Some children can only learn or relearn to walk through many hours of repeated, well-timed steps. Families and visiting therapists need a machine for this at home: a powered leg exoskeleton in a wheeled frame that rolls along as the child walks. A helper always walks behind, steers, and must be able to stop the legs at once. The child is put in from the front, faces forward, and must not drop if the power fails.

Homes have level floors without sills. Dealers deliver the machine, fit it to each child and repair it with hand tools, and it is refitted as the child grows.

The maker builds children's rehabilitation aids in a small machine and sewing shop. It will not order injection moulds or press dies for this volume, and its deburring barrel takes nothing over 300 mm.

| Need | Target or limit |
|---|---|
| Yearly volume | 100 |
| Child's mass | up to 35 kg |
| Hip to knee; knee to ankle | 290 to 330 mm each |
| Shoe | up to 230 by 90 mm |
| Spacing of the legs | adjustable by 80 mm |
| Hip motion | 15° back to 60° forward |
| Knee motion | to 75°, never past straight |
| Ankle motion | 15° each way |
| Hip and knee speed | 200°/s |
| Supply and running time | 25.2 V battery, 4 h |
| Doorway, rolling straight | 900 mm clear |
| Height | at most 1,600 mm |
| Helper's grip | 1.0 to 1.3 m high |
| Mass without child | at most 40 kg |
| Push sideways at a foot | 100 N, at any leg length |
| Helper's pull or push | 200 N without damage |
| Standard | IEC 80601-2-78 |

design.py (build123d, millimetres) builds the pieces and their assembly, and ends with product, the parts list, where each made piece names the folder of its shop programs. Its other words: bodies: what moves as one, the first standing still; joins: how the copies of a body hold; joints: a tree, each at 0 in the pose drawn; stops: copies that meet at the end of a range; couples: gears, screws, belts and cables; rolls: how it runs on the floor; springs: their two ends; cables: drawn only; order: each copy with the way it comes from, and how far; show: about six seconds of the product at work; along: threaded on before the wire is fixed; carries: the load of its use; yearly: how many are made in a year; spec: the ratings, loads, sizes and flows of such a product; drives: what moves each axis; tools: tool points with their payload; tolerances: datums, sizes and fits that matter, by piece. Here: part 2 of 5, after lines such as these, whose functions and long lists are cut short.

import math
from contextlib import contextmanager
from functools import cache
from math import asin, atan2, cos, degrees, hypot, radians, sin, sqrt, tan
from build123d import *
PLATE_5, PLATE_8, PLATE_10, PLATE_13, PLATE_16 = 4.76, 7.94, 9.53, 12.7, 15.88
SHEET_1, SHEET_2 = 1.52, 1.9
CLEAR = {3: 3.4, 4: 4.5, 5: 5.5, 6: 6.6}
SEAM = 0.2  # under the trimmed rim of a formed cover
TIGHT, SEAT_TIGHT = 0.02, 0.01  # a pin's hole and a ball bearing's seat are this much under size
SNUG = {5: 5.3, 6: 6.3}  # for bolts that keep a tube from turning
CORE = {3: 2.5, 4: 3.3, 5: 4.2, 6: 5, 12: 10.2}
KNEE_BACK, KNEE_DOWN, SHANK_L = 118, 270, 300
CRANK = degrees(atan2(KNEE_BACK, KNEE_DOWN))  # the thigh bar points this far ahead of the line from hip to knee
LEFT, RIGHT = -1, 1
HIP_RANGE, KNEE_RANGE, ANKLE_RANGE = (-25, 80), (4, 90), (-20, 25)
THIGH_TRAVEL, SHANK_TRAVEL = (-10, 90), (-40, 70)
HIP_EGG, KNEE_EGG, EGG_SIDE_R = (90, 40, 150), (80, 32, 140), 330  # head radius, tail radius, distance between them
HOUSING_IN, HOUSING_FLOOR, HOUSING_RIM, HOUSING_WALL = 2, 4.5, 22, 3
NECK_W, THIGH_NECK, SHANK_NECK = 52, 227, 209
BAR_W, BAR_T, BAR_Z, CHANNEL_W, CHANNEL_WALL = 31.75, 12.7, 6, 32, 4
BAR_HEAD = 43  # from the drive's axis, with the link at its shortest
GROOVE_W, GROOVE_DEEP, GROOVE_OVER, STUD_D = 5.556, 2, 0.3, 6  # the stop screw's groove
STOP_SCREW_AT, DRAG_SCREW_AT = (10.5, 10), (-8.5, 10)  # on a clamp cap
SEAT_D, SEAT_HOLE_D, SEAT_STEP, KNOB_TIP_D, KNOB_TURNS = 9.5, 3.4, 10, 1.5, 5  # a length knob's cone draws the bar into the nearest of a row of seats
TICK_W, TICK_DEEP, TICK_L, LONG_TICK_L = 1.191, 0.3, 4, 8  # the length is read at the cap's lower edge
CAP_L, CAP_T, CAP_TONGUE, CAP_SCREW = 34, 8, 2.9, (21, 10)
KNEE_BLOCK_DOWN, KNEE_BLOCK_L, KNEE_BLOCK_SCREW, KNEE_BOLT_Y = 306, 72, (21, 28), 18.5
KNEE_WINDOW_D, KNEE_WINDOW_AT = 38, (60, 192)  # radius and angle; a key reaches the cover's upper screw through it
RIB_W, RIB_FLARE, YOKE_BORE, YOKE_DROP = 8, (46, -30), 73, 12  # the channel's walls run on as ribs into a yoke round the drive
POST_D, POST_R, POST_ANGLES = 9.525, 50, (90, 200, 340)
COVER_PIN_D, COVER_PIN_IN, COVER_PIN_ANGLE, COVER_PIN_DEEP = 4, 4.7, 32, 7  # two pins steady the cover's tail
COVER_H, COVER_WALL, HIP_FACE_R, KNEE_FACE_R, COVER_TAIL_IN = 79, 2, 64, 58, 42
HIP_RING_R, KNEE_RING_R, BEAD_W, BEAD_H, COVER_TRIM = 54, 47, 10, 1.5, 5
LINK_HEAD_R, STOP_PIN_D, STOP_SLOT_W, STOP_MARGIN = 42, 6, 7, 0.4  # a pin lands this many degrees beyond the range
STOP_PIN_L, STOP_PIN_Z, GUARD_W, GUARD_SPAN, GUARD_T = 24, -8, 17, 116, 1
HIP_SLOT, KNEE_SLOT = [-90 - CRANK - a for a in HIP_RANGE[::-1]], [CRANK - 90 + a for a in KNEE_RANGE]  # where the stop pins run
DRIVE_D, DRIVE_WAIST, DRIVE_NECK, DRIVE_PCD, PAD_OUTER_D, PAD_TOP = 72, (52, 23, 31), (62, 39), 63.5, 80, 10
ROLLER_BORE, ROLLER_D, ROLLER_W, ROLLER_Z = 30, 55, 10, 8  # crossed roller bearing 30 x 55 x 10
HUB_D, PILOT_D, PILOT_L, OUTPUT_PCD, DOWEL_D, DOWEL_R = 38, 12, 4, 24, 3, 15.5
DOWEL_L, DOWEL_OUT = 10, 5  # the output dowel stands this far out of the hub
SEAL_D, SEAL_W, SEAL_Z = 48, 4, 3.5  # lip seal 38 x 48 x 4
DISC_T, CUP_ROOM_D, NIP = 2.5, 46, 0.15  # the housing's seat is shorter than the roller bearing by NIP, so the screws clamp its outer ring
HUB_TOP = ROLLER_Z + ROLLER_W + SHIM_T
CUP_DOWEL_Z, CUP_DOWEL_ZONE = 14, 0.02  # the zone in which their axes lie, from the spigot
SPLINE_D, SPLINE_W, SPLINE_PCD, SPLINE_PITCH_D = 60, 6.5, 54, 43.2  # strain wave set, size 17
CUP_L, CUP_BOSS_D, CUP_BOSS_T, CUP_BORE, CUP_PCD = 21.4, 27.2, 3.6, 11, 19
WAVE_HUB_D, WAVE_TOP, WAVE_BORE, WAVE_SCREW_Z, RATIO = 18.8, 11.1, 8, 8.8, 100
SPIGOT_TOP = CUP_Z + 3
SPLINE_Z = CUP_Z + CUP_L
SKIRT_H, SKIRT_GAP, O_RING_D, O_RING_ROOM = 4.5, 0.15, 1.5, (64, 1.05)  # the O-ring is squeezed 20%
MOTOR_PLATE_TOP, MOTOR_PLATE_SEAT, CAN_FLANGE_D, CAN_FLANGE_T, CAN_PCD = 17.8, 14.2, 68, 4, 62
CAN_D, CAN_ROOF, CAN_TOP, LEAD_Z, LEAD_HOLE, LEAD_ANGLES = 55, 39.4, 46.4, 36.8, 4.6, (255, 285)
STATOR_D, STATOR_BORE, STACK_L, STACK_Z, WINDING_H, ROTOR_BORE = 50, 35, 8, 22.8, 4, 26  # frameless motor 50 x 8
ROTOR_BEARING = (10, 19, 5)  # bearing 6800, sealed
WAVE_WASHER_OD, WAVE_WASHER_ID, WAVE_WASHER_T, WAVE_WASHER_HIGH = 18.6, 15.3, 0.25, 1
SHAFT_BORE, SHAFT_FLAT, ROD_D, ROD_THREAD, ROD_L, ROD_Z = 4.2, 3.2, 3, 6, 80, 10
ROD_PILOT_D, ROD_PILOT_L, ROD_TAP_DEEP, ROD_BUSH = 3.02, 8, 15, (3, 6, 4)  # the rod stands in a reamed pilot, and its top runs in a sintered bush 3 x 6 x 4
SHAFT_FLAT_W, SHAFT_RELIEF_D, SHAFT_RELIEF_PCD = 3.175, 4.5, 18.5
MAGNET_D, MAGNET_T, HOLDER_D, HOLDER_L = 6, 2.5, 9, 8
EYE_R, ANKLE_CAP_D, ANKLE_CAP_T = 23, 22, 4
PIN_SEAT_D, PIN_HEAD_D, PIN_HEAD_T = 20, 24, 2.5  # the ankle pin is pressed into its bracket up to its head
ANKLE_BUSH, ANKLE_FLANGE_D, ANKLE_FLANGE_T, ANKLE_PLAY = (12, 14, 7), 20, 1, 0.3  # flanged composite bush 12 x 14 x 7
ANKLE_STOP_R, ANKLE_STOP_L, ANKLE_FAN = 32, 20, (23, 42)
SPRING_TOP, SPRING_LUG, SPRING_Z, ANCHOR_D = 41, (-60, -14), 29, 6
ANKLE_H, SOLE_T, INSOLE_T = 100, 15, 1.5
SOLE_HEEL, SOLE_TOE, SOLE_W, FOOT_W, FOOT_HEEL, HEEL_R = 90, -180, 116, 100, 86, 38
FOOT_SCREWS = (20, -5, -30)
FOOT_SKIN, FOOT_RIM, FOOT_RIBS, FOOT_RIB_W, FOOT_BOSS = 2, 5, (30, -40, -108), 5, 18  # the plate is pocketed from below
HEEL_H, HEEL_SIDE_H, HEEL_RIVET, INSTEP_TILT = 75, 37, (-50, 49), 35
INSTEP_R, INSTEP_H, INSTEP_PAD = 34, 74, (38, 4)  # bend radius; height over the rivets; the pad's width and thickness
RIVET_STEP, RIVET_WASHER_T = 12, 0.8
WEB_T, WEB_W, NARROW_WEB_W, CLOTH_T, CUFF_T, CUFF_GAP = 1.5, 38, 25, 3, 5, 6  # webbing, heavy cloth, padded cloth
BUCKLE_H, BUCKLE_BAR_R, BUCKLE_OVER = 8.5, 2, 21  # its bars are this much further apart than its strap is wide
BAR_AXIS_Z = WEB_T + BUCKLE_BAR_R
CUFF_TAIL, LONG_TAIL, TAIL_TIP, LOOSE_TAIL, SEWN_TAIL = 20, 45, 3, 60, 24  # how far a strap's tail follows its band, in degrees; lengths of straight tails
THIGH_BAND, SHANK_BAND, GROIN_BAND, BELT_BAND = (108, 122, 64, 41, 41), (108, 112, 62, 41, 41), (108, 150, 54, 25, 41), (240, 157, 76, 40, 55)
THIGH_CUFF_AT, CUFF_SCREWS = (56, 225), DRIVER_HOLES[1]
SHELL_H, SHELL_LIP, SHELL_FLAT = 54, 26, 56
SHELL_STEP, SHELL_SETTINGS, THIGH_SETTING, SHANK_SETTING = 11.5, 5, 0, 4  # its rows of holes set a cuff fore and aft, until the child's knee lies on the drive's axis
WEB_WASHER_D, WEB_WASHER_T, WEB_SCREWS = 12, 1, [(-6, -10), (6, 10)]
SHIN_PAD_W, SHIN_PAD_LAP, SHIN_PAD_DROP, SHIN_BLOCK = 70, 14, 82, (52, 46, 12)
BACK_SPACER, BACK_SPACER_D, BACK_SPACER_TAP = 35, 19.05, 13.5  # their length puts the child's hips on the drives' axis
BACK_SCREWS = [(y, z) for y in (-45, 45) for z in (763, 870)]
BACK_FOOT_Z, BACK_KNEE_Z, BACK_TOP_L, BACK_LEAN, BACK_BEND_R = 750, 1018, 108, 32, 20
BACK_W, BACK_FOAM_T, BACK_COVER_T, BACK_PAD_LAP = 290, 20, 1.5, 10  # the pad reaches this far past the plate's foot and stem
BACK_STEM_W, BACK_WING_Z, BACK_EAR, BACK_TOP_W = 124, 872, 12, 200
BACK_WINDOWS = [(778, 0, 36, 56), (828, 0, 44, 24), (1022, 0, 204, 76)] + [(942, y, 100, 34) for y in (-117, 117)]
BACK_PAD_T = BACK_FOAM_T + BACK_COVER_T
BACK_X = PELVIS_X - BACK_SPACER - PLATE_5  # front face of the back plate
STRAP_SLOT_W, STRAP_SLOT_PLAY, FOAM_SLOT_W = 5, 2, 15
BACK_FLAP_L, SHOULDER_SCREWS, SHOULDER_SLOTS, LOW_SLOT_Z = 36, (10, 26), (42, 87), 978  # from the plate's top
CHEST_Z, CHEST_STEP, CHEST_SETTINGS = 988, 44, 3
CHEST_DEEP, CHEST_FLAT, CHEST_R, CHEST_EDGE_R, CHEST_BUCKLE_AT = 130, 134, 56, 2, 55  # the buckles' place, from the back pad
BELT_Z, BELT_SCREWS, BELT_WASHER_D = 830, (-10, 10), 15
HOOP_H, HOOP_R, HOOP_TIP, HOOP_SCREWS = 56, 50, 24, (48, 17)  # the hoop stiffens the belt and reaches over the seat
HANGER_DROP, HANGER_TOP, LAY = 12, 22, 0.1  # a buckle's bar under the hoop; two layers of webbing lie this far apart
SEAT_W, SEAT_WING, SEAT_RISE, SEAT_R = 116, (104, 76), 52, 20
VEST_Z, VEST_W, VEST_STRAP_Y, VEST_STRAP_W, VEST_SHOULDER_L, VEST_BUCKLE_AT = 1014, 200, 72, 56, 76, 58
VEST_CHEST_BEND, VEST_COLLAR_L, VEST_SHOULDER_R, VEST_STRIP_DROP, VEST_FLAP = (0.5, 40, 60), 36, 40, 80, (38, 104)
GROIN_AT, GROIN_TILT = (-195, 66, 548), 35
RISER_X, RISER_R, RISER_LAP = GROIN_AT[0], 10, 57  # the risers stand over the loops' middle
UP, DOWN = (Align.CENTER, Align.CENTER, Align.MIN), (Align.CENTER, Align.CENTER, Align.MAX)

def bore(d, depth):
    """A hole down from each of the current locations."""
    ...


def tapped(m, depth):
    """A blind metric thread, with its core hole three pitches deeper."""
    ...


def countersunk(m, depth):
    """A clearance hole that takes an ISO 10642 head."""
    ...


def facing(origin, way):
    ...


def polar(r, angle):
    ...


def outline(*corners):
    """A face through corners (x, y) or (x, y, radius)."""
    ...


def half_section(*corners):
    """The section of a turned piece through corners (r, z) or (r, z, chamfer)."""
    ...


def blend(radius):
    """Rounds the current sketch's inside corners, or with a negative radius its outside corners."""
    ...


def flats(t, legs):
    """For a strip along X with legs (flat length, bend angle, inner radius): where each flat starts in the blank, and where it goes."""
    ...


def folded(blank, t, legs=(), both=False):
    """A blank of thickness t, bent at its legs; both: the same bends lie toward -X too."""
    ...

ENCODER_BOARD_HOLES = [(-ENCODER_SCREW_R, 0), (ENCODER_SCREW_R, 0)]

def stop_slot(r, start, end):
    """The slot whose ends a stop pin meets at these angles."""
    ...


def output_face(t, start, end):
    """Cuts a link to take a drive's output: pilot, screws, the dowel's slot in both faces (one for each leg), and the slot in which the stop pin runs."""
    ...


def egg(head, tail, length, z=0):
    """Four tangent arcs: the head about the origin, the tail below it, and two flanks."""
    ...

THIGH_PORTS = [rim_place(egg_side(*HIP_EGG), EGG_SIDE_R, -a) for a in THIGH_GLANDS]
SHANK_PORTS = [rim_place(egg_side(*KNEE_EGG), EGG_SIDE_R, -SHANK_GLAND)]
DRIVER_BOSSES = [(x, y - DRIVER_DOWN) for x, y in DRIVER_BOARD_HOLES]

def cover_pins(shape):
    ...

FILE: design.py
@cache
def link_housing(shape, neck, ports):
    """A left link's tray: seat for the drive, channel for the length bar, bosses for the board; X backward."""
    head, tail, length = shape
    rib = [(CHANNEL_W / 2 + RIB_W, DRIVER_BOSSES[1][1]), (CHANNEL_W / 2 + RIB_W, -RIB_FLARE[0]), polar(PAD_OUTER_D / 2 - 1, RIB_FLARE[1])]
    with BuildPart() as housing:
        with BuildSketch(Plane.XY.offset(HOUSING_IN)):
            add(egg(*shape))
            RectangleRounded(NECK_W, neck, 7, align=(Align.CENTER, Align.MAX))
            blend(7)
        extrude(amount=HOUSING_RIM - HOUSING_IN)
        chamfer(housing.edges().group_by(Axis.Z)[0], 2)
        with BuildSketch(Plane.XY.offset(HOUSING_FLOOR)):
            add(egg(head - HOUSING_WALL, tail - HOUSING_WALL, length))
            Rectangle(CHANNEL_W + 2 * CHANNEL_WALL, neck, align=(Align.CENTER, Align.MAX), mode=Mode.SUBTRACT)
            add(outline(*rib, *[(-x, y) for x, y in rib[::-1]]), mode=Mode.SUBTRACT)
            Circle(PAD_OUTER_D / 2, mode=Mode.SUBTRACT)
            with Locations(*DRIVER_BOSSES, *cover_pins(shape)):
                Circle(5.5, mode=Mode.SUBTRACT)
            with Locations(*[(p.X, p.Y) for p in ((port * Pos(0, 0, 4)).position for port in ports)]):
                Circle(13, mode=Mode.SUBTRACT)
            blend(-4.2)
        extrude(amount=HOUSING_RIM, mode=Mode.SUBTRACT)
        with BuildSketch(Plane.XY.offset(BAR_Z)), Locations((0, 1 - BAR_HEAD)):
            RectangleRounded(CHANNEL_W, neck, 4.2, align=(Align.CENTER, Align.MAX))
        extrude(amount=HOUSING_RIM, mode=Mode.SUBTRACT)
        with BuildSketch(Plane.XY.offset(PAD_TOP)):
            Circle(PAD_OUTER_D / 2 + 1)
            with Locations((0, -YOKE_DROP)):
                Rectangle(2 * PAD_OUTER_D, PAD_OUTER_D, align=(Align.CENTER, Align.MAX), mode=Mode.SUBTRACT)
            Circle(YOKE_BORE / 2)
        extrude(amount=HOUSING_RIM, mode=Mode.SUBTRACT)
        with Locations((0, 0, HOUSING_RIM)):
            bore(DRIVE_D + 0.04, HOUSING_RIM - ROLLER_Z)
            bore(SEAL_D, HOUSING_RIM - SEAL_Z)
            bore(HUB_D + 4, HOUSING_RIM)
            with Locations((0, -DRIVE_PCD / 2)):
                bore(STOP_PIN_D - TIGHT, HOUSING_RIM)
            with Locations(*DRIVER_BOSSES):
                bore(4, HOUSING_RIM)
            with Locations(*cover_pins(shape)):
                bore(COVER_PIN_D - TIGHT, COVER_PIN_DEEP)
            with Locations((0, CAP_L / 2 - neck)), GridLocations(2 * CAP_SCREW[0], 2 * CAP_SCREW[1], 2, 2):
                tapped(4, 9.5)
        inner = [polar(DRIVE_PCD / 2, 60 * k) for k in range(6)] + [polar(POST_R, a) for a in POST_ANGLES]
        with Locations(*[facing((x, y, HOUSING_IN), (0, 0, -1)) for x, y in inner]):
            countersunk(4, ROLLER_Z)
        with Locations(*ports):
            bore(12, 10)  # cable gland M12 x 1.5
    return housing.part


def make_left_thigh_housing():
    return link_housing(HIP_EGG, THIGH_NECK, tuple(THIGH_PORTS))


def make_left_shank_housing():
    return link_housing(KNEE_EGG, SHANK_NECK, tuple(SHANK_PORTS))


def mirrored(piece):
    with BuildPart() as other:
        add(piece)
        mirror(about=Plane.YZ, mode=Mode.REPLACE)
    return other.part


def make_right_thigh_housing():
    return mirrored(make_left_thigh_housing())


def make_right_shank_housing():
    return mirrored(make_left_shank_housing())


@cache
def cover_body(shape, face_r, ring_r, wall):
    """A cover's outer body, or the room in it: egg outlines that draw in from the rim to a flat face with a ring bead."""
    head, tail, length = shape

    def skin(z):
        """Head radius, tail radius and the tail's reach at a height."""
        rise = min(z / COVER_H, 1)
        inward = 0.2 * rise + 0.8 * (1 - cos(asin(max(rise, 0) ** 1.05))) ** 1.5
        return head - inward * (head - face_r), tail - inward * 12, length + tail - inward * 12 - max(inward, 0) ** 1.5 * COVER_TAIL_IN

    height, sections = COVER_H - wall, []
    for z in [-COVER_TRIM] + [height * sin(radians(angle)) ** 0.95 for angle in range(10, 91, 10)]:
        a, b, reach = (min(skin(z + wall * sin(radians(t)))[k] - wall * cos(radians(t)) for t in range(0, 91, 5)) for k in range(3))
        sections.append(egg(a, b, reach - b, z))
    half = BEAD_W / 2 - wall / 2
    with BuildPart(mode=Mode.PRIVATE) as cover:
        loft(sections)
        with BuildSketch(Plane.XZ):
            with BuildLine():
                ThreePointArc((ring_r - half, height), (ring_r, height + BEAD_H), (ring_r + half, height))
                Polyline((ring_r + half, height), (ring_r, height - 1), (ring_r - half, height))
            make_face()
        revolve(axis=Axis.Z)
    return cover.part


def drive_cover(*sizes):
    with BuildPart() as cover:
        add(cover_body(*sizes, 0))
        add(cover_body(*sizes, COVER_WALL), mode=Mode.SUBTRACT)
        split(bisect_by=Plane.XY.offset(SEAM))
    return cover.part


def make_hip_cover():
    return drive_cover(HIP_EGG, HIP_FACE_R, HIP_RING_R)


def make_knee_cover():
    return drive_cover(KNEE_EGG, KNEE_FACE_R, KNEE_RING_R)


POST_L = HOUSING_RIM + COVER_H - COVER_WALL - HOUSING_FLOOR


def make_cover_post():
    with BuildPart() as post:
        Cylinder(POST_D / 2, POST_L, align=UP)
        with Locations(facing((0, 0, 0), (0, 0, -1))):
            tapped(4, 14.5)
    return post.part


def knob_seats(*places):
    with Locations(*[(0, y, BAR_T) for y in places]):
        bore(SEAT_HOLE_D, BAR_T)
        Cone(SEAT_HOLE_D / 2, SEAT_D / 2, (SEAT_D - SEAT_HOLE_D) / 2, align=DOWN, mode=Mode.SUBTRACT)


def settings(travel):
    return range(travel[0], travel[1] + 1, SEAT_STEP)


def ticks(neck, travel):
    """Each as its place along the bar and its length; every fifth is long."""
    return [(step - neck, TICK_L if step % (5 * SEAT_STEP) else LONG_TICK_L) for step in settings(travel)]


def groove_ends(neck, travel):
    """The centres of the groove's round ends, which stop the bar against the stop screw."""
    spare = GROOVE_OVER - (GROOVE_W - SCREWS["Stop screw"][1]) / 2
    return [STOP_SCREW_AT[1] + CAP_L / 2 - neck + step for step in (travel[0] - spare, travel[1] + spare)]


def length_settings(neck, travel):
    """Cuts a bar's seats, its scale and its stop groove."""
    knob_seats(*[step + CAP_L / 2 - neck for step in settings(travel)])
    with BuildSketch(mode=Mode.PRIVATE) as scale:
        for y, length in ticks(neck, travel):
            with Locations((-BAR_W / 2, y)):
                SlotOverall(2 * length, TICK_W)
    low, high = groove_ends(neck, travel)
    with BuildSketch(mode=Mode.PRIVATE) as groove, Locations((STOP_SCREW_AT[0], (low + high) / 2)):
        SlotCenterToCenter(high - low, GROOVE_W, rotation=90)
    for sketch, depth in ((scale.sketch, TICK_DEEP), (groove.sketch, GROOVE_DEEP)):
        extrude(Pos(0, 0, BAR_T) * sketch, depth, dir=(0, 0, -1), mode=Mode.SUBTRACT)


def make_thigh_bar():
    top, end = BAR_HEAD - THIGH_TRAVEL[0], KNEE_BLOCK_DOWN + KNEE_BLOCK_L / 2
    with BuildPart() as bar:
        with BuildSketch(), Locations((0, -(top + end) / 2)):
            RectangleRounded(BAR_W, end - top, 4)
        extrude(amount=BAR_T)
        length_settings(THIGH_NECK, THIGH_TRAVEL)
        knob_seats(-KNEE_BLOCK_DOWN)
        with Locations(*[facing((BAR_W, y - KNEE_BLOCK_DOWN, BAR_T / 2), (1, 0, 0)) for y in (-KNEE_BOLT_Y, KNEE_BOLT_Y)]):
            bore(SNUG[5], 2 * BAR_W)
    return bar.part


def make_shank_bar():
    with BuildPart() as bar:
        with BuildSketch():
            with Locations((0, SHANK_TRAVEL[0] - BAR_HEAD)):
                RectangleRounded(BAR_W, SHANK_L - BAR_HEAD + SHANK_TRAVEL[0], 4, align=(Align.CENTER, Align.MAX))
            with Locations((0, -SHANK_L)):
                Circle(EYE_R)
            blend(7)
        extrude(amount=BAR_T)
        length_settings(SHANK_NECK, SHANK_TRAVEL)
        for d, y in ((ANKLE_BUSH[1], 0), (STOP_PIN_D - TIGHT, ANKLE_STOP_R), (ANCHOR_D - TIGHT, SPRING_TOP)):  # the bushes' seat is H7; they come 0.03 to 0.07 over size
            with Locations((0, y - SHANK_L, BAR_T)):
                bore(d, BAR_T)
    return bar.part


def make_clamp_cap():
    with BuildPart() as cap:
        with BuildSketch():
            RectangleRounded(NECK_W, CAP_L, 7)
        extrude(amount=CAP_T)
        chamfer(cap.edges().group_by(Axis.Z)[-1], 1.5)
        Box(BAR_W, CAP_L, CAP_TONGUE, align=DOWN)
        with Locations((0, 0, CAP_T)):
            bore(STUD_D, CAP_T + CAP_TONGUE)
            with Locations(STOP_SCREW_AT, DRAG_SCREW_AT):
                bore(4, CAP_T + CAP_TONGUE)
            with GridLocations(2 * CAP_SCREW[0], 2 * CAP_SCREW[1], 2, 2):
                bore(CLEAR[4], CAP_T)
    return cap.part


def make_knee_block():
    with BuildPart() as block:
        with BuildSketch():
            RectangleRounded(NECK_W, KNEE_BLOCK_L, 4)
        extrude(amount=HOUSING_RIM)
        with Locations((0, 0, BAR_Z)):
            Box(CHANNEL_W, 2 * KNEE_BLOCK_L, HOUSING_RIM, align=UP, mode=Mode.SUBTRACT)
        with Locations((0, 0, HOUSING_RIM)), GridLocations(2 * CAP_SCREW[0], 2 * CAP_SCREW[1], 2, 2):
            tapped(4, 9.5)
        with GridLocations(2 * KNEE_BLOCK_SCREW[0], 2 * KNEE_BLOCK_SCREW[1], 2, 2), Locations(Rot(180, 0, 0)):
            tapped(5, 12)
        with Locations(*[facing((-NECK_W / 2, y, BAR_Z + BAR_T / 2), (-1, 0, 0)) for y in (-KNEE_BOLT_Y, KNEE_BOLT_Y)]):
            bore(CLEAR[5], NECK_W / 2)
            bore(5, NECK_W)
    return block.part


KNEE_BLOCK_AT = (-KNEE_BACK, KNEE_DOWN - KNEE_BLOCK_DOWN)
THIGH_CUFF_PLACE = Pos(THIGH_CUFF_AT[0] - KNEE_BACK, KNEE_DOWN - THIGH_CUFF_AT[1]) * Rot(0, 0, CRANK)


def make_knee_arm():
    """About the knee's axis; X backward, Y up the thigh bar."""
    (x, y), w, h = KNEE_BLOCK_AT, NECK_W / 2, KNEE_BLOCK_L / 2
    lug = (THIGH_CUFF_PLACE * Pos(0, THIGH_BAND[2] / 2)).position
    with BuildPart() as arm:
        with BuildSketch():
            add(outline((x - w, y + h, 4), (x - w, y - h, 4), (x + w, y - h, 4), (x + w + 14, y - 2, 20),
                polar(LINK_HEAD_R, -105), polar(LINK_HEAD_R, 68), (lug.X + 6, lug.Y + 10, 14), (lug.X - 20, lug.Y - 6, 10), (x + w, y + h, 10)))
            Circle(LINK_HEAD_R)
            with Locations(polar(*KNEE_WINDOW_AT)):
                Circle(KNEE_WINDOW_D / 2, mode=Mode.SUBTRACT)
            with Locations((x, y)):
                SlotOverall(56, 24, rotation=90, mode=Mode.SUBTRACT)
        extrude(amount=PLATE_10)
        output_face(PLATE_10, *KNEE_SLOT)
        with Locations((x, y, PLATE_10)), GridLocations(2 * KNEE_BLOCK_SCREW[0], 2 * KNEE_BLOCK_SCREW[1], 2, 2):
            bore(CLEAR[5], PLATE_10)
        with Locations(THIGH_CUFF_PLACE * Pos(0, 0, PLATE_10)), GridLocations(0, CUFF_SCREWS, 1, 2):
            bore(4, PLATE_10)
    return arm.part


# ---------------------------------------------------------------- drive


def gear_housing_section(waist=True):
    r, top, (room_d, room_h) = DRIVE_D / 2, SPLINE_Z + SKIRT_H, O_RING_ROOM
    (waist_d, low, high), (neck_d, neck_top) = DRIVE_WAIST, DRIVE_NECK
    grooves = [(r, low), (waist_d / 2, low), (waist_d / 2, high), (neck_d / 2, high), (neck_d / 2, neck_top), (r, neck_top)]
    return half_section(
        (ROLLER_D / 2, ROLLER_Z + NIP, 0.5), (r, ROLLER_Z + NIP, 0.5), *(grooves if waist else []), (r, top, 0.5),
        (room_d / 2, top), (room_d / 2, top - room_h), (SPLINE_D / 2, top - room_h, 0.3), (SPLINE_D / 2, SPLINE_Z), (CUP_ROOM_D / 2, SPLINE_Z, 0.5),
        (CUP_ROOM_D / 2, ROLLER_Z + ROLLER_W), (ROLLER_D / 2, ROLLER_Z + ROLLER_W))


def make_gear_housing():
    with BuildPart() as housing:
        revolve(gear_housing_section(), Axis.Z)
        with Locations((0, 0, SPLINE_Z)), PolarLocations(SPLINE_PCD / 2, 6):
            tapped(3, 6.8)
        with Locations(facing((0, 0, ROLLER_Z + NIP), (0, 0, -1))), Locations(*[polar(DRIVE_PCD / 2, 60 * k) for k in range(6)]):
            tapped(4, 9.2)
        with Locations(facing((0, -DRIVE_PCD / 2, ROLLER_Z), (0, 0, -1))):  # the stop pin's far end bears here, and clocks the drive
            bore(STOP_PIN_D + 0.1, STOP_PIN_Z + STOP_PIN_L - ROLLER_Z + 2.5)
    return housing.part


def output_hub_section():
    pilot, spigot = PILOT_D / 2 - 0.01, CUP_BORE / 2 - 0.01
    return half_section(
        (0, -PILOT_L), (pilot, -PILOT_L, 0.5), (pilot, 0), (HUB_D / 2, 0, 0.8), (HUB_D / 2, ROLLER_Z), (ROLLER_BORE / 2, ROLLER_Z),
        (ROLLER_BORE / 2, HUB_TOP, 0.3), (spigot, HUB_TOP), (spigot, SPIGOT_TOP, 0.5), (0, SPIGOT_TOP))


def make_output_hub():
    with BuildPart() as hub:
        revolve(output_hub_section(), Axis.Z)
        with Locations(*[facing((*polar(OUTPUT_PCD / 2, 60 * k), 0), (0, 0, -1)) for k in range(6)]):
            tapped(4, 8)
        with Locations(facing((0, DOWEL_R, 0), (0, 0, -1))):
            bore(DOWEL_D - TIGHT, DOWEL_L - DOWEL_OUT + 0.5)
        with Locations((0, 0, HUB_TOP)):
            with PolarLocations(CUP_PCD / 2, 6, 30):
                tapped(3, 7)
            with PolarLocations(CUP_PCD / 2, 2):
                bore(DOWEL_D - TIGHT, HUB_TOP - CUP_DOWEL_Z + 0.5)
        with Locations((0, 0, SPIGOT_TOP)):
            bore(ROD_PILOT_D, ROD_PILOT_L)
            tapped(ROD_D, ROD_TAP_DEEP)
    return hub.part


def cup_ring_section(d, t):
    return half_section((CUP_BORE / 2 + 0.15, 0), (d / 2, 0), (d / 2, t), (CUP_BORE / 2 + 0.15, t))


def cup_ring(d, t, dowels=False):
    with BuildPart() as ring:
        revolve(cup_ring_section(d, t), Axis.Z)
        with Locations((0, 0, t)):
            with PolarLocations(CUP_PCD / 2, 6, 30):
                bore(CLEAR[3], t)
            if dowels:
                with PolarLocations(CUP_PCD / 2, 2):
                    bore(DOWEL_D + TIGHT, t)
    return ring.part


def make_clamp_disc():
    return cup_ring(HUB_D, DISC_T, dowels=True)


def make_cup_washer():
    return cup_ring(CUP_BOSS_D, SHEET_2)


def make_encoder_rod():
    """Its lower end is threaded M3."""
    with BuildPart() as rod:
        Cylinder(ROD_D / 2, ROD_L, align=UP)
    return rod.part


def motor_plate_section():
    bearing_d, width = ROTOR_BEARING[1] - SEAT_TIGHT, ROTOR_BEARING[2]
    low, top, lip, roof = SKIRT_H + SKIRT_GAP, MOTOR_PLATE_TOP, bearing_d / 2 - 1.25, MOTOR_PLATE_TOP - width - 1
    return half_section(
        (SPLINE_D / 2, low, 0.3), (DRIVE_D / 2, low, 0.5), (DRIVE_D / 2, top + 1.5, 0.5), (CAN_FLANGE_D / 2 + 0.02, top + 1.5, 0.3), (CAN_FLANGE_D / 2 + 0.02, top),
        (bearing_d / 2, top, 0.3), (bearing_d / 2, top - width), (lip, top - width), (lip, roof), (CUP_ROOM_D / 2, roof), (CUP_ROOM_D / 2, SPLINE_W), (SPLINE_D / 2, SPLINE_W))


def make_motor_plate():
    with BuildPart() as plate:
        revolve(motor_plate_section(), Axis.Z)
        with Locations((0, 0, MOTOR_PLATE_TOP)):
            with PolarLocations(SPLINE_PCD / 2, 6):
                bore(6, MOTOR_PLATE_TOP - MOTOR_PLATE_SEAT)
                bore(CLEAR[3], MOTOR_PLATE_TOP - SPLINE_W)
            with PolarLocations(CAN_PCD / 2, 3, 30):
                tapped(3, 7)
        with Locations(facing((0, DRIVE_D / 2, WAVE_SCREW_Z), (0, 1, 0))):  # the key reaches both set screws here, as the rotor is turned
            bore(4, 7)
            bore(CORE[4], DRIVE_D / 2 - WAVE_HUB_D)
    return plate.part


def motor_can_section():
    bearing_d, width = ROTOR_BEARING[1] + 0.02, ROTOR_BEARING[2] + WAVE_WASHER_HIGH  # this bearing floats
    low, seat, lip = MOTOR_PLATE_TOP, STACK_Z + STACK_L, bearing_d / 2 - 1.25
    return half_section(
        (STATOR_D / 2 + 0.025, low, 0.5), (CAN_FLANGE_D / 2, low, 0.3), (CAN_FLANGE_D / 2, low + CAN_FLANGE_T, 0.3),
        (CAN_D / 2, low + CAN_FLANGE_T), (CAN_D / 2, CAN_TOP, 1), (lip, CAN_TOP),
        (lip, CAN_ROOF + width), (bearing_d / 2, CAN_ROOF + width), (bearing_d / 2, CAN_ROOF, 0.3),
            (STATOR_D / 2 - 0.6, CAN_ROOF), (STATOR_D / 2 - 0.6, seat), (STATOR_D / 2 + 0.025, seat))


def make_motor_can():
    with BuildPart() as can:
        revolve(motor_can_section(), Axis.Z)
        with Locations((0, 0, MOTOR_PLATE_TOP + CAN_FLANGE_T)), PolarLocations(CAN_PCD / 2, 3, 30):
            bore(CLEAR[3], CAN_FLANGE_T)
        with Locations(*[(x, y, CAN_TOP) for x, y in ENCODER_BOARD_HOLES]):
            bore(3, CAN_TOP - CAN_ROOF)
        with Locations(*[facing((*polar(CAN_D / 2, a), LEAD_Z), (*polar(1, a), 0)) for a in LEAD_ANGLES]):
            bore(LEAD_HOLE, 6)
    return can.part


def rotor_shaft_section():
    journal, rotor, low, top = ROTOR_BEARING[0] / 2, ROTOR_BORE / 2 - 0.015, STACK_Z - 2, CAN_ROOF + ROTOR_BEARING[2]
    return half_section(
        (SHAFT_BORE / 2, 0), (WAVE_BORE / 2, 0, 0.4), (WAVE_BORE / 2, WAVE_TOP), (journal, WAVE_TOP, 0.3), (journal, MOTOR_PLATE_TOP), (journal + 1.3, MOTOR_PLATE_TOP),
        (journal + 1.3, low - 1.5), (rotor + 1.3, low - 1.5), (rotor + 1.3, low), (rotor, low), (rotor, low + STACK_L + 4, 0.5), (journal + 1.3, low + STACK_L + 4),
        (journal + 1.3, CAN_ROOF), (journal, CAN_ROOF), (journal, top, 0.4),
        (ROD_BUSH[1] / 2, top, 0.3), (ROD_BUSH[1] / 2, top - ROD_BUSH[2]), (SHAFT_BORE / 2, top - ROD_BUSH[2]))


def make_rotor_shaft():
    with BuildPart() as shaft:
        revolve(rotor_shaft_section(), Axis.Z)
        with Locations((0, SHAFT_FLAT, WAVE_SCREW_Z)):  # the set screw's tip drives on this flat, and its shoulders hold the wave generator both ways
            Box(WAVE_BORE, WAVE_BORE, SHAFT_FLAT_W, align=(Align.CENTER, Align.MIN, Align.CENTER), mode=Mode.SUBTRACT)
        with Locations((0, 0, CAN_ROOF)), PolarLocations(SHAFT_RELIEF_PCD / 2, 8):
            bore(SHAFT_RELIEF_D, CAN_ROOF)
    return shaft.part


def magnet_holder_section():
    """The rod ends on z = 0."""
    r, seat = ROD_D / 2 + 0.05, MAGNET_D / 2 + 0.025
    return half_section((r, -HOLDER_L / 4 - 0.2, 0.3), (HOLDER_D / 2, -HOLDER_L / 4 - 0.2, 0.3),
        (HOLDER_D / 2, MAGNET_T - 0.5, 0.3), (seat, MAGNET_T - 0.5), (seat, 0), (r, 0))


def make_magnet_holder():
    with BuildPart() as holder:
        revolve(magnet_holder_section(), Axis.Z)
    return holder.part


# ---------------------------------------------------------------- ankle and foot

FOOT_SCREW_DOWN = ANKLE_H - SOLE_T - PLATE_13 / 2


def make_ankle_bracket():
    """About the ankle's axis; X backward, Y up."""
    low, (x, y), (w, top) = -FOOT_SCREW_DOWN - PLATE_13 / 2, SPRING_LUG, ANKLE_FAN
    with BuildPart() as bracket:
        with BuildSketch():
            add(outline((FOOT_SCREWS[0] + 9, low, 6), (FOOT_SCREWS[0] + 9, low + 30, 20), (w, 0), (w + 2, top, 12), (-w, top, 12), (-w, 8, 10), (x - 8, y + 7, 6),
                (x - 8, y - 8, 6), (-24, y - 8, 8), (-24, low + 32, 10), (FOOT_SCREWS[2] - 9, low + 18, 6), (FOOT_SCREWS[2] - 9, low, 6)))
            add(stop_slot(ANKLE_STOP_R, *[90 + a for a in ANKLE_RANGE]), mode=Mode.SUBTRACT)
        extrude(amount=PLATE_8)
        for d, places in ((PIN_SEAT_D, [(0, 0)]), (ANCHOR_D - TIGHT, [SPRING_LUG]), (CLEAR[5], [(s, -FOOT_SCREW_DOWN) for s in FOOT_SCREWS])):
            with Locations(*[(a, b, PLATE_8) for a, b in places]):
                bore(d, PLATE_8)
    return bracket.part


ANKLE_JOURNAL_L = BAR_T + 2 * ANKLE_FLANGE_T + ANKLE_PLAY


def ankle_pin_section():
    """The journal begins on z = 0."""
    r, seat, low = ANKLE_BUSH[0] / 2 - 0.025, PIN_SEAT_D / 2 + 0.025, -PLATE_8 - PIN_HEAD_T
    return half_section((0, low), (PIN_HEAD_D / 2, low, 1), (PIN_HEAD_D / 2, -PLATE_8), (seat, -PLATE_8), (seat, 0, 0.5), (r, 0), (r, ANKLE_JOURNAL_L, 0.4), (0, ANKLE_JOURNAL_L))


def make_ankle_pin():
    with BuildPart() as pin:
        revolve(ankle_pin_section(), Axis.Z)
        with Locations((0, 0, ANKLE_JOURNAL_L)):
            tapped(6, 9.5)
    return pin.part


def ankle_cap_section():
    return half_section((0, 0), (ANKLE_CAP_D / 2, 0), (ANKLE_CAP_D / 2, ANKLE_CAP_T, 1), (0, ANKLE_CAP_T))


def make_ankle_cap():
    with BuildPart() as cap:
        revolve(ankle_cap_section(), Axis.Z)
        with Locations((0, 0, ANKLE_CAP_T)):
            countersunk(6, ANKLE_CAP_T)
    return cap.part


def foot_outline(inset):
    """The foot plate's plan, below the ankle; X backward."""
    w, toe, r = FOOT_W / 2 - inset, SOLE_TOE + 6 + inset, HEEL_R - inset
    return outline((FOOT_HEEL - inset, -w, r), (FOOT_HEEL - inset, w, r), (toe, w, w - 2), (toe, -w, w - 2))


def make_foot_plate():
    with BuildPart() as plate:
        extrude(foot_outline(0), PLATE_13, dir=(0, 0, 1))
        with BuildSketch():
            add(foot_outline(FOOT_RIM))
            with Locations(*[(x, 0) for x in FOOT_RIBS]):
                Rectangle(FOOT_RIB_W, FOOT_W, mode=Mode.SUBTRACT)
            with Locations((FOOT_SCREWS[1], 0)), GridLocations(0, FOOT_W, 1, 2):
                Rectangle(FOOT_RIBS[0] - FOOT_RIBS[1], 2 * FOOT_BOSS, mode=Mode.SUBTRACT)
            blend(-7)
        extrude(amount=PLATE_13 - FOOT_SKIN, mode=Mode.SUBTRACT)
        with Locations(*[facing((x, s * FOOT_W / 2, PLATE_13 / 2), (0, s, 0)) for x in FOOT_SCREWS for s in (-1, 1)]):
            tapped(5, 11.5)
    return plate.part


def make_sole():
    w = SOLE_W / 2
    with BuildPart() as sole:
        extrude(outline((SOLE_HEEL, -w + 5, HEEL_R + 4), (SOLE_HEEL, w - 5, HEEL_R + 4), (SOLE_TOE, w, w - 4), (SOLE_TOE, -w, w - 4)), SOLE_T, dir=(0, 0, 1))
    return sole.part


def make_insole():
    with BuildPart() as insole:
        extrude(foot_outline(1), INSOLE_T, dir=(0, 0, 1))
    return insole.part


HEEL_RIVETS = [HEEL_RIVET, tuple(a + b for a, b in zip(HEEL_RIVET, polar(RIVET_STEP, INSTEP_TILT - 90)))]

def heel_cup_blank():
    legs = [(FOOT_W / 2 - HEEL_R, 90, HEEL_R)]
    side = flats(SHEET_2, legs)[1][0]
    along = lambda x: side + FOOT_HEEL - HEEL_R - x
    ear, high = along(HEEL_RIVET[0]), HEEL_RIVET[1]
    half = [(side + 8, HEEL_H, 10), (side + 28, HEEL_SIDE_H, 14), (ear - 20, HEEL_SIDE_H, 8), (ear - 3, high + 16, 7),
        (ear + 15, high + 3, 7), (ear - 2, HEEL_SIDE_H - 12, 10), (ear - 2, 0, 3)]
    with BuildSketch() as blank:
        add(outline(*half, *[(-x, *rest) for x, *rest in half[::-1]]))
        with Locations(*[(s * along(x), PLATE_13 / 2) for x in FOOT_SCREWS for s in (-1, 1)]):
            Circle(CLEAR[5] / 2, mode=Mode.SUBTRACT)
        with Locations(*[(s * along(x), z) for x, z in HEEL_RIVETS for s in (-1, 1)]):
            Circle(2.1, mode=Mode.SUBTRACT)
    return blank.face(), SHEET_2, legs, True


def make_heel_cup():
    return folded(*heel_cup_blank())


INSTEP_FLAT = FOOT_W / 2 - WEB_T - INSTEP_R


def instep_strap_blank():
    """One side's half, from its upper rivet."""
    legs = buckled(INSTEP_H - INSTEP_R, INSTEP_R, INSTEP_FLAT, NARROW_WEB_W, LONG_TAIL)
    return webbing(NARROW_WEB_W, legs, -RIVET_STEP - 9, TAIL_TIP, [(x, 0, 4.2) for x in (-RIVET_STEP, 0)])


def instep_pad_blank():
    width, t = INSTEP_PAD
    legs = [(INSTEP_FLAT, 90, INSTEP_R - t)]
    with BuildSketch() as blank:
        RectangleRounded(2 * (flats(t, legs)[1][0] + 12), width, 10)
    return blank.face(), t, legs, True


def make_instep_strap():
    return folded(*instep_strap_blank())


def make_instep_pad():
    return folded(*instep_pad_blank())


# ---------------------------------------------------------------- cuffs, back support and harness


def upright(x, z=0):
    """The place of a blank whose X runs up and whose Z runs backward."""
    return Location(Plane((x, 0, z), x_dir=(0, 0, 1), z_dir=(1, 0, 0)))


def forward(x, y, z):
    """The place of a blank whose X runs across and whose Z runs forward."""
    return Location(Plane((x, y, z), x_dir=(0, -1, 0), z_dir=(-1, 0, 0)))


def flat_start(t, legs, k=-1):
    """Where a strip's flat begins, on its underside."""
    x, place = flats(t, legs)[k]
    return place * Pos(x, 0, 0)


def tangent(a, ra, b, rb):
    """Length and heading of a strap's run in the XZ plane, from a roll about a to one about b; a roll under it has a negative radius."""
    run = Vector(b) - Vector(a)
    length = sqrt(run.X**2 + run.Z**2 - (rb - ra) ** 2)
    return length, degrees(atan2(run.Z, run.X) - atan2(rb - ra, length))


def punch(holes):
    for x, y, d in holes:
        with Locations((x, y)):
            Circle(d / 2, mode=Mode.SUBTRACT)


def webbing(width, legs, start, tip, holes=()):
    """A strap from start to a tip beyond its last bend; without a start it has the same bends toward -X. Ends and holes are cut hot."""
    end = flats(WEB_T, legs)[-1][0] + tip
    begin = -end if start is None else start
    with BuildSketch() as blank:
        with Locations(((begin + end) / 2, 0)):
            RectangleRounded(end - begin, width, 2)
        punch(holes)
    return blank.face(), WEB_T, legs, start is None


def round_bar(run):
    """The leg with which a strap turns back round its buckle's bar."""
    return run, -180, BUCKLE_BAR_R


def doubled(run):
    """The legs with which a strap turns up round its buckle's bar, and comes to lie on itself."""
    length, angle = tangent((0, 0, 0), BAR_AXIS_Z, (HANGER_DROP, 0, -WEB_T - LAY), -BUCKLE_BAR_R)
    return [(run, 180 + angle, BUCKLE_BAR_R), (length, -angle, BUCKLE_BAR_R)]


def buckled(run, radius, half, width, tail):
    """A strap's legs round a padded corner, which ends half from the buckle's middle, into the buckle, and back as a tail."""
    over = (width + BUCKLE_OVER) / 2 - half
    turn = 90 - 2 * degrees(atan2(max(over, 0), radius + BAR_AXIS_Z))
    return [(run, turn, radius), round_bar(abs(over)), (abs(over), -tail, radius + BAR_AXIS_Z + BUCKLE_BAR_R)]


def band_blank(band, screws=(), washer_d=0):
    """Padding round a body or limb, open opposite its base. The heads of its strap's screws are sunk in it."""
    width, deep, height, base_r, open_r = band
    legs = [(width / 2 - base_r, 90, base_r - CUFF_T), (deep - base_r - open_r, 90, open_r - CUFF_T)]
    with BuildSketch() as blank:
        RectangleRounded(2 * (flats(CUFF_T, legs)[2][0] + width / 2 - open_r) - CUFF_GAP, height, 6)
        punch([(x, y, washer_d + 1) for x, y in screws])
    return blank.face(), CUFF_T, legs, True


def loop_blank(band, tail, screws=(), m=4):
    """The strap round a band; both ends go into its buckle."""
    width, deep, _, base_r, open_r = band
    legs = [(width / 2 - base_r, 90, base_r), *buckled(deep - base_r - open_r, open_r, width / 2 - open_r, WEB_W, tail)]
    return webbing(WEB_W, legs, None, TAIL_TIP, [(x, y, CLEAR[m]) for x, y in screws])


def shell_blank(band):
    """A cuff's rigid arm: along the link, and round to the middle of the limb."""
    width, deep, _, base_r, _ = band
    legs = [(width / 2 - base_r, 90, base_r + WEB_T)]
    end = flats(PLATE_5, legs)[1][0] + deep / 2 - base_r + SHELL_FLAT
    with BuildSketch() as blank:
        with Locations(((end - SHELL_LIP) / 2, 0)):
            RectangleRounded(end + SHELL_LIP, SHELL_H, 6)
    return blank.face(), PLATE_5, legs


def shell_screws(band, setting):
    return [facing((band[0] / 2 + WEB_T, y * CUFF_SCREWS / 2, PLATE_5 + WEB_T + band[1] / 2 + setting * SHELL_STEP), (-1, 0, 0)) for y in (-1, 1)]


def cuff_shell(band, *more_screws):
    with BuildPart() as shell:
        add(folded(*shell_blank(band)))
        with Locations(*[place for k in range(SHELL_SETTINGS) for place in shell_screws(band, k)], *more_screws):
            countersunk(4, PLATE_5)
        with Locations(*[(x, y, PLATE_5) for x, y in WEB_SCREWS]):
            bore(4, PLATE_5)
    return shell.part


def thigh_cuff_blank():
    return band_blank(THIGH_BAND, WEB_SCREWS, WEB_WASHER_D)


def thigh_strap_blank():
    return loop_blank(THIGH_BAND, CUFF_TAIL, WEB_SCREWS)


def shank_cuff_blank():
    return band_blank(SHANK_BAND, WEB_SCREWS, WEB_WASHER_D)


def shank_strap_blank():
    return loop_blank(SHANK_BAND, CUFF_TAIL, WEB_SCREWS)


def groin_loop_blank():
    return band_blank(GROIN_BAND)


def groin_strap_blank():
    return loop_blank(GROIN_BAND, LONG_TAIL)


def waist_belt_blank():
    return band_blank(BELT_BAND)


def shin_pad_blank():
    w, neck, edge = SHIN_PAD_W / 2, SHANK_BAND[0] / 2 - SHANK_BAND[3], -SHANK_BAND[2] / 2
    half = [(neck, edge + SHIN_PAD_LAP, 4), (neck, edge - 2, 2), (w, edge - 2, 4), (w - 3, -SHIN_PAD_DROP, 26)]
    return outline(*half, *[(-x, *rest) for x, *rest in half[::-1]]), CUFF_T


def make_thigh_cuff():
    return folded(*thigh_cuff_blank())


def make_thigh_strap():
    return folded(*thigh_strap_blank())


def make_thigh_shell():
    return cuff_shell(THIGH_BAND)


def make_shank_cuff():
    return folded(*shank_cuff_blank())


def make_shank_strap():
    return folded(*shank_strap_blank())


def make_shank_shell():
    return cuff_shell(SHANK_BAND, Pos(0, 0, PLATE_5))


def make_groin_loop():
    return folded(*groin_loop_blank())


def make_groin_strap():
    return folded(*groin_strap_blank())


def make_waist_belt():
    return folded(*waist_belt_blank())


def make_belt_strap():
    return folded(*belt_strap_blank())


def make_shin_pad():
    return folded(*shin_pad_blank())


def make_shin_block():
    w, h, t = SHIN_BLOCK
    with BuildPart() as block:
        with BuildSketch():
            RectangleRounded(w, h, 7)
        extrude(amount=t)
        chamfer(block.edges().group_by(Axis.Z)[-1], 4)
        with Locations((0, 0, t)):
            bore(4, t)
    return block.part


HOOP_HOLES = [(a * HOOP_SCREWS[0], b * HOOP_SCREWS[1]) for a in (-1, 1) for b in (-1, 1)]


def slots(places, width, gap):
    """Slots across X for a strap of that width."""
    with Locations(*places):
        SlotOverall(width + STRAP_SLOT_PLAY, gap, rotation=90, mode=Mode.SUBTRACT)


def shoulder_slots(top):
    return [(x, s * VEST_STRAP_Y) for x in (*[top - down for down in SHOULDER_SLOTS], LOW_SLOT_Z) for s in (-1, 1)]


def back_plate_blank():
    """X is the height above the floor; the front face lies on z = 0. The shoulder straps' screws are tapped into it."""
    legs = [(BACK_KNEE_Z, BACK_LEAN, BACK_BEND_R)]
    top, ear, stem, w = flats(PLATE_5, legs)[1][0] + BACK_TOP_L, BACK_W / 2 + BACK_EAR, BACK_STEM_W / 2, BACK_TOP_W / 2
    half = [(BACK_FOOT_Z, stem, 10), (BACK_WING_Z, stem, 10), (BACK_WING_Z, ear, 8), (BACK_KNEE_Z - 2, ear, 8), (BACK_KNEE_Z - 2, w, 2), (top, w, 10)]
    with BuildSketch() as blank:
        add(outline(*half, *[(x, -y, r) for x, y, r in half[::-1]]))
        for z, y, h, width in BACK_WINDOWS:
            with Locations((z, y)):
                RectangleRounded(h, width, 0.4 * min(h, width), mode=Mode.SUBTRACT)
        slots(shoulder_slots(top), NARROW_WEB_W, STRAP_SLOT_W)
        punch([(x + SHOULDER_SLOTS[0] - down, y, 4) for x, y in shoulder_slots(top) for down in SHOULDER_SCREWS])
        with Locations(*[(CHEST_Z - k * CHEST_STEP, s * (BACK_W + STRAP_SLOT_W) / 2) for k in range(CHEST_SETTINGS) for s in (-1, 1)]):
            RectangleRounded(WEB_W + STRAP_SLOT_PLAY, STRAP_SLOT_W, 1, mode=Mode.SUBTRACT)
    return blank.face(), PLATE_5, legs


def padding(t, legs):
    """One pad from the seat to the top; it covers the plate and every screw in it."""
    top, stem, w = flats(t, legs)[1][0] + BACK_TOP_L, BACK_STEM_W / 2 + BACK_PAD_LAP, BACK_W / 2
    half = [(BACK_FOOT_Z - BACK_PAD_LAP, stem, 20), (BACK_WING_Z - BACK_PAD_LAP, stem, 10), (BACK_WING_Z - BACK_PAD_LAP, w, 15), (top, w, 25)]
    return outline(*half, *[(x, -y, r) for x, y, r in half[::-1]]), shoulder_slots(top)


def back_pad_blank():
    legs = [(BACK_KNEE_Z, BACK_LEAN, BACK_BEND_R + PLATE_5)]
    shape, places = padding(BACK_FOAM_T, legs)
    with BuildSketch() as blank:
        add(shape)
        slots(places, NARROW_WEB_W, FOAM_SLOT_W)
    return blank.face(), BACK_FOAM_T, legs


BACK_TOP_R = (BACK_FOAM_T + PLATE_5) / 2 + BACK_COVER_T
BACK_COVER_LEGS = [(BACK_KNEE_Z, BACK_LEAN, BACK_BEND_R + PLATE_5 + BACK_FOAM_T), (BACK_TOP_L, 180, BACK_TOP_R - BACK_COVER_T)]
BACK_COVER_PLACE = upright(BACK_X - BACK_PAD_T)
BACK_FLAP_PLACE = BACK_COVER_PLACE * flat_start(BACK_COVER_T, BACK_COVER_LEGS)


def back_cover_blank():
    """Its flap wraps over the top, and lies under the shoulder straps."""
    flap, (shape, places) = flats(BACK_COVER_T, BACK_COVER_LEGS)[2][0], padding(BACK_COVER_T, BACK_COVER_LEGS)
    with BuildSketch() as blank:
        add(shape)
        with Locations((flap + BACK_FLAP_L, 0)):
            RectangleRounded(3 * BACK_FLAP_L, BACK_TOP_W, 8, align=(Align.MAX, Align.CENTER))
        slots(places, NARROW_WEB_W, STRAP_SLOT_W)
        punch([(flap + down, s * VEST_STRAP_Y, CLEAR[4]) for down in SHOULDER_SCREWS for s in (-1, 1)])
    return blank.face(), BACK_COVER_T, BACK_COVER_LEGS


def back_spacer_section():
    return half_section((CORE[6] / 2, 0), (BACK_SPACER_D / 2, 0), (BACK_SPACER_D / 2, BACK_SPACER), (CORE[6] / 2, BACK_SPACER))


def make_back_spacer():
    with BuildPart() as spacer:
        revolve(back_spacer_section(), Axis.Z)
        with Locations((0, 0, BACK_SPACER), Rot(180, 0, 0)):
            bore(6, BACK_SPACER_TAP)
    return spacer.part


def make_back_plate():
    with BuildPart() as plate:
        add(folded(*back_plate_blank()))
        with Locations(*[facing((z, y, 0), (0, 0, -1)) for y, z in BACK_SCREWS]):
            countersunk(6, PLATE_5)
        with Locations(*[facing((BELT_Z + z, y, 0), (0, 0, -1)) for y, z in HOOP_HOLES]):
            countersunk(5, PLATE_5)
    return plate.part


def make_back_pad():
    return folded(*back_pad_blank())


def make_back_cover():
    return folded(*back_cover_blank())


# The vest hangs in four buckles: two on its shoulders, two at its sides
CHEST_PLACE = forward(BACK_X + PLATE_5 + WEB_T, 0, CHEST_Z)
CHEST_RUN, CHEST_HEADING = tangent((BACK_W / 2, 0, 0), CHEST_EDGE_R, (CHEST_FLAT / 2, 0, CHEST_DEEP - CHEST_R), CHEST_R)
CHEST_LEGS = [(BACK_W / 2, 90, CHEST_EDGE_R), (PLATE_5 + BACK_PAD_T - CHEST_EDGE_R, CHEST_HEADING - 90, CHEST_EDGE_R)]
VEST_PLACE = upright(BACK_X - BACK_PAD_T - CHEST_DEEP - WEB_T - CUFF_T, VEST_Z)
SHOULDER_RUN, SHOULDER_HEADING = tangent(
    (flat_start(CUFF_T, [VEST_CHEST_BEND]) * Pos(VEST_COLLAR_L, 0, VEST_SHOULDER_R + CUFF_T)).position, VEST_SHOULDER_R + CUFF_T,
    (VEST_PLACE.inverse() * BACK_FLAP_PLACE * Pos(0, 0, BACK_TOP_R)).position, BACK_TOP_R)
VEST_LEGS = [VEST_CHEST_BEND, (VEST_COLLAR_L, SHOULDER_HEADING - VEST_CHEST_BEND[1], VEST_SHOULDER_R)]


def chest_strap_blank():
    """Passes behind the back plate, and forward through a slot in each of its ears."""
    legs = [*CHEST_LEGS, round_bar(CHEST_BUCKLE_AT - (WEB_W + BUCKLE_OVER) / 2)]
    return webbing(WEB_W, legs, None, LOOSE_TAIL)


def vest_strap_blank():
    """Crosses the chest, inside the vest."""
    run = CHEST_RUN - CHEST_BUCKLE_AT - (WEB_W + BUCKLE_OVER) / 2
    legs = [(CHEST_FLAT / 2, 180 - CHEST_HEADING, CHEST_R), round_bar(run), (run, -CUFF_TAIL, CHEST_R + BAR_AXIS_Z + BUCKLE_BAR_R)]
    return webbing(WEB_W, legs, None, TAIL_TIP)


def chest_vest_blank():
    """Up the chest and over both shoulders."""
    starts = flats(CUFF_T, VEST_LEGS)
    neck, end, w = starts[1][0], starts[2][0] + VEST_SHOULDER_L, VEST_W / 2
    inner = VEST_STRAP_Y - VEST_STRAP_W / 2
    half = [(-50, 22, 25), (-100, w - 22, 12), (-84, w + 14, 12), (-30, w, 30), (end, w, 20), (end, inner, 20), (neck + 6, inner, 24)]
    return outline(*half, *[(x, -y, r) for x, y, r in half[::-1]]), CUFF_T, VEST_LEGS


def vest_strip_blank():
    """Runs up the vest, and is sewn round a shoulder buckle's bar."""
    legs = [(run, angle, radius + CUFF_T) for run, angle, radius in VEST_LEGS] + [round_bar(VEST_BUCKLE_AT - (NARROW_WEB_W + BUCKLE_OVER) / 2)]
    return webbing(NARROW_WEB_W, legs, -VEST_STRIP_DROP, SEWN_TAIL)


def shoulder_strap_blank():
    """From behind the back plate, over its top."""
    legs = [(0, 180 + BACK_LEAN - SHOULDER_HEADING, BACK_TOP_R), round_bar(SHOULDER_RUN - VEST_BUCKLE_AT - (NARROW_WEB_W + BUCKLE_OVER) / 2)]
    return webbing(NARROW_WEB_W, legs, -BACK_FLAP_L, LOOSE_TAIL, [(-down, 0, CLEAR[4]) for down in SHOULDER_SCREWS])


def vest_flap_blank():
    h, w = VEST_FLAP
    return outline((0, -w / 2, 3), (0, w / 2, h / 2 - 1), (-h, w / 2, h / 2 - 1), (-h, -w / 2, 3)), CLOTH_T


def make_chest_strap():
    return folded(*chest_strap_blank())


def make_vest_strap():
    return folded(*vest_strap_blank())


def make_chest_vest():
    return folded(*chest_vest_blank())


def make_vest_strip():
    return folded(*vest_strip_blank())


def make_shoulder_strap():
    return folded(*shoulder_strap_blank())


def make_vest_flap():
    return folded(*vest_flap_blank())


# The seat hangs from a rigid hoop in three buckles: one over the middle of each groin loop, and one behind for the sling that joins the loops.
HOOP_PLACE, HOOP_LEGS = forward(BACK_X + 2 * PLATE_5, 0, BELT_Z), [(BELT_BAND[0] / 2 - HOOP_R, 90, HOOP_R)]
BELT_PLACE = forward(BACK_X - BACK_PAD_T, 0, BELT_Z)
SLING_PLACE = upright(GROIN_AT[0] + GROIN_BAND[1] / 2 + WEB_T, GROIN_AT[2])
BUCKLE_BARS, HANGER_T, HANGER_BAR = WEB_W + BUCKLE_OVER, 2 * WEB_T + LAY, HOOP_H / 2 + HANGER_DROP


def groin_place(s):
    return Pos(GROIN_AT[0], s * GROIN_AT[1], GROIN_AT[2]) * Rot(s * GROIN_TILT, 0, 0) * forward(GROIN_BAND[1] / 2, 0, 0)


def riser_place(s):
    out, up = polar(GROIN_BAND[0] / 2 + WEB_T, GROIN_TILT)
    return Pos(RISER_X, s * (GROIN_AT[1] + out), GROIN_AT[2] + up) * Rot(s * GROIN_TILT, 0, 0) * Location(Plane((0, 0, 0), x_dir=(0, 0, 1), z_dir=(0, s, 0)))


def hanger_place(s=0):
    """On the outside of a hanger, with X down and Z toward the hoop: on the left or right arm, or else behind."""
    outside = (RISER_X, s * (BELT_BAND[0] / 2 + PLATE_5 + HANGER_T)) if s else (BACK_X + 2 * PLATE_5 + HANGER_T, 0)
    return Location(Plane((*outside, BELT_Z), x_dir=(0, 0, -1), z_dir=(0, -s, 0) if s else (-1, 0, 0)))


def belt_strap_place(s):
    return hanger_place(s) * Pos(0, 0, -WEB_T) * Rot(0, 0, -90 * s)


RISER_RUN, RISER_HEADING = tangent((GROIN_BAND[2] / 2, 0, WEB_T + RISER_R), WEB_T + RISER_R,
    (riser_place(RIGHT).inverse() * hanger_place(RIGHT) * Pos(HANGER_BAR, 0, BAR_AXIS_Z)).position, BAR_AXIS_Z)
RISER_LEGS = [(GROIN_BAND[2] / 2, RISER_HEADING, RISER_R)]
SLING_RUN, SLING_HEADING = tangent((SEAT_RISE, 0, CLOTH_T + SEAT_R), SEAT_R,
    (SLING_PLACE.inverse() * hanger_place() * Pos(HANGER_BAR + BUCKLE_BARS, 0, BAR_AXIS_Z)).position, BAR_AXIS_Z)
SLING_LEGS = [(SEAT_RISE, SLING_HEADING, SEAT_R)]


def seat_hoop_blank():
    riser = flats(PLATE_5, HOOP_LEGS)[1][0] + BACK_X + PLATE_5 - HOOP_R - RISER_X
    with BuildSketch() as blank:
        RectangleRounded(2 * (riser + HOOP_TIP), HOOP_H, 8)
        punch([(x, y, CLEAR[5]) for x, y in HOOP_HOLES] + [(x, y, 5) for x in (-riser, 0, riser) for y in BELT_SCREWS])
    return blank.face(), PLATE_5, HOOP_LEGS, True


def seat_hanger_blank():
    """Folded round its buckle's bar and stitched; the screws pass through both ends."""
    legs = doubled(HANGER_BAR)
    middle = flats(WEB_T, legs)[-1][0] + HOOP_H / 2
    return webbing(WEB_W, legs, -HANGER_TOP, HOOP_H / 2 + HANGER_TOP, [(x + y, 0, CLEAR[5]) for x in (0, middle) for y in BELT_SCREWS])


def belt_strap_blank():
    """One side's half, from the hanger's screws round the hoop's tip."""
    width, deep, _, _, open_r = BELT_BAND
    corner = (belt_strap_place(RIGHT).inverse() * BELT_PLACE * Pos(open_r - width / 2, 0, deep - open_r)).position
    run, heading = tangent((HOOP_TIP, 0, WEB_T + CHEST_EDGE_R), CHEST_EDGE_R, corner, open_r)
    (_, turn, _), *rest = buckled(run, open_r, width / 2 - open_r, WEB_W, LONG_TAIL)
    legs = [(HOOP_TIP, heading, CHEST_EDGE_R), (run, turn - heading, open_r), *rest]
    return webbing(WEB_W, legs, -WEB_W / 2, TAIL_TIP, [(0, y, CLEAR[5]) for y in BELT_SCREWS])


def seat_sling_blank():
    w, (wing, h), tongue = SEAT_W / 2, SEAT_WING, flats(CLOTH_T, SLING_LEGS)[1][0]
    half = [(-h / 2, wing, 25), (h / 2 - 10, wing, 10), (SEAT_RISE - 8, w, 8), (tongue + 8, w, 10), (tongue + RISER_LAP, WEB_W * 0.7, 10)]
    return outline(*half, *[(x, -y, r) for x, y, r in half[::-1]]), CLOTH_T, SLING_LEGS


def sling_strap_blank():
    return webbing(WEB_W, doubled(SLING_RUN), 0, RISER_LAP)


def seat_riser_blank():
    return webbing(WEB_W, RISER_LEGS + doubled(RISER_RUN - BUCKLE_BARS), -WEB_W / 2, RISER_LAP)


def make_seat_hoop():
    return folded(*seat_hoop_blank())


def make_seat_hanger():
    return folded(*seat_hanger_blank())


def make_seat_sling():
    return folded(*seat_sling_blank())


def make_sling_strap():
    return folded(*sling_strap_blank())


def make_seat_riser():
    return folded(*seat_riser_blank())


# ---------------------------------------------------------------- bought parts

HEADS = {  # diameter and height
    "ISO4762": {3: (5.5, 3), 4: (7, 4), 5: (8.5, 5), 6: (10, 6)},
    "ISO7380": {3: (5.7, 1.65), 4: (7.6, 2.2), 5: (9.5, 2.75), 6: (10.5, 3.3)},
}
KEYS = {"ISO4762": {3: 2.5, 4: 3, 5: 4, 6: 5}, "ISO7380": {3: 2, 4: 2.5, 5: 3, 6: 4}, "ISO10642": {3: 2, 4: 2.5, 5: 3, 6: 4}, "ISO4026": {3: 1.5, 4: 2}}
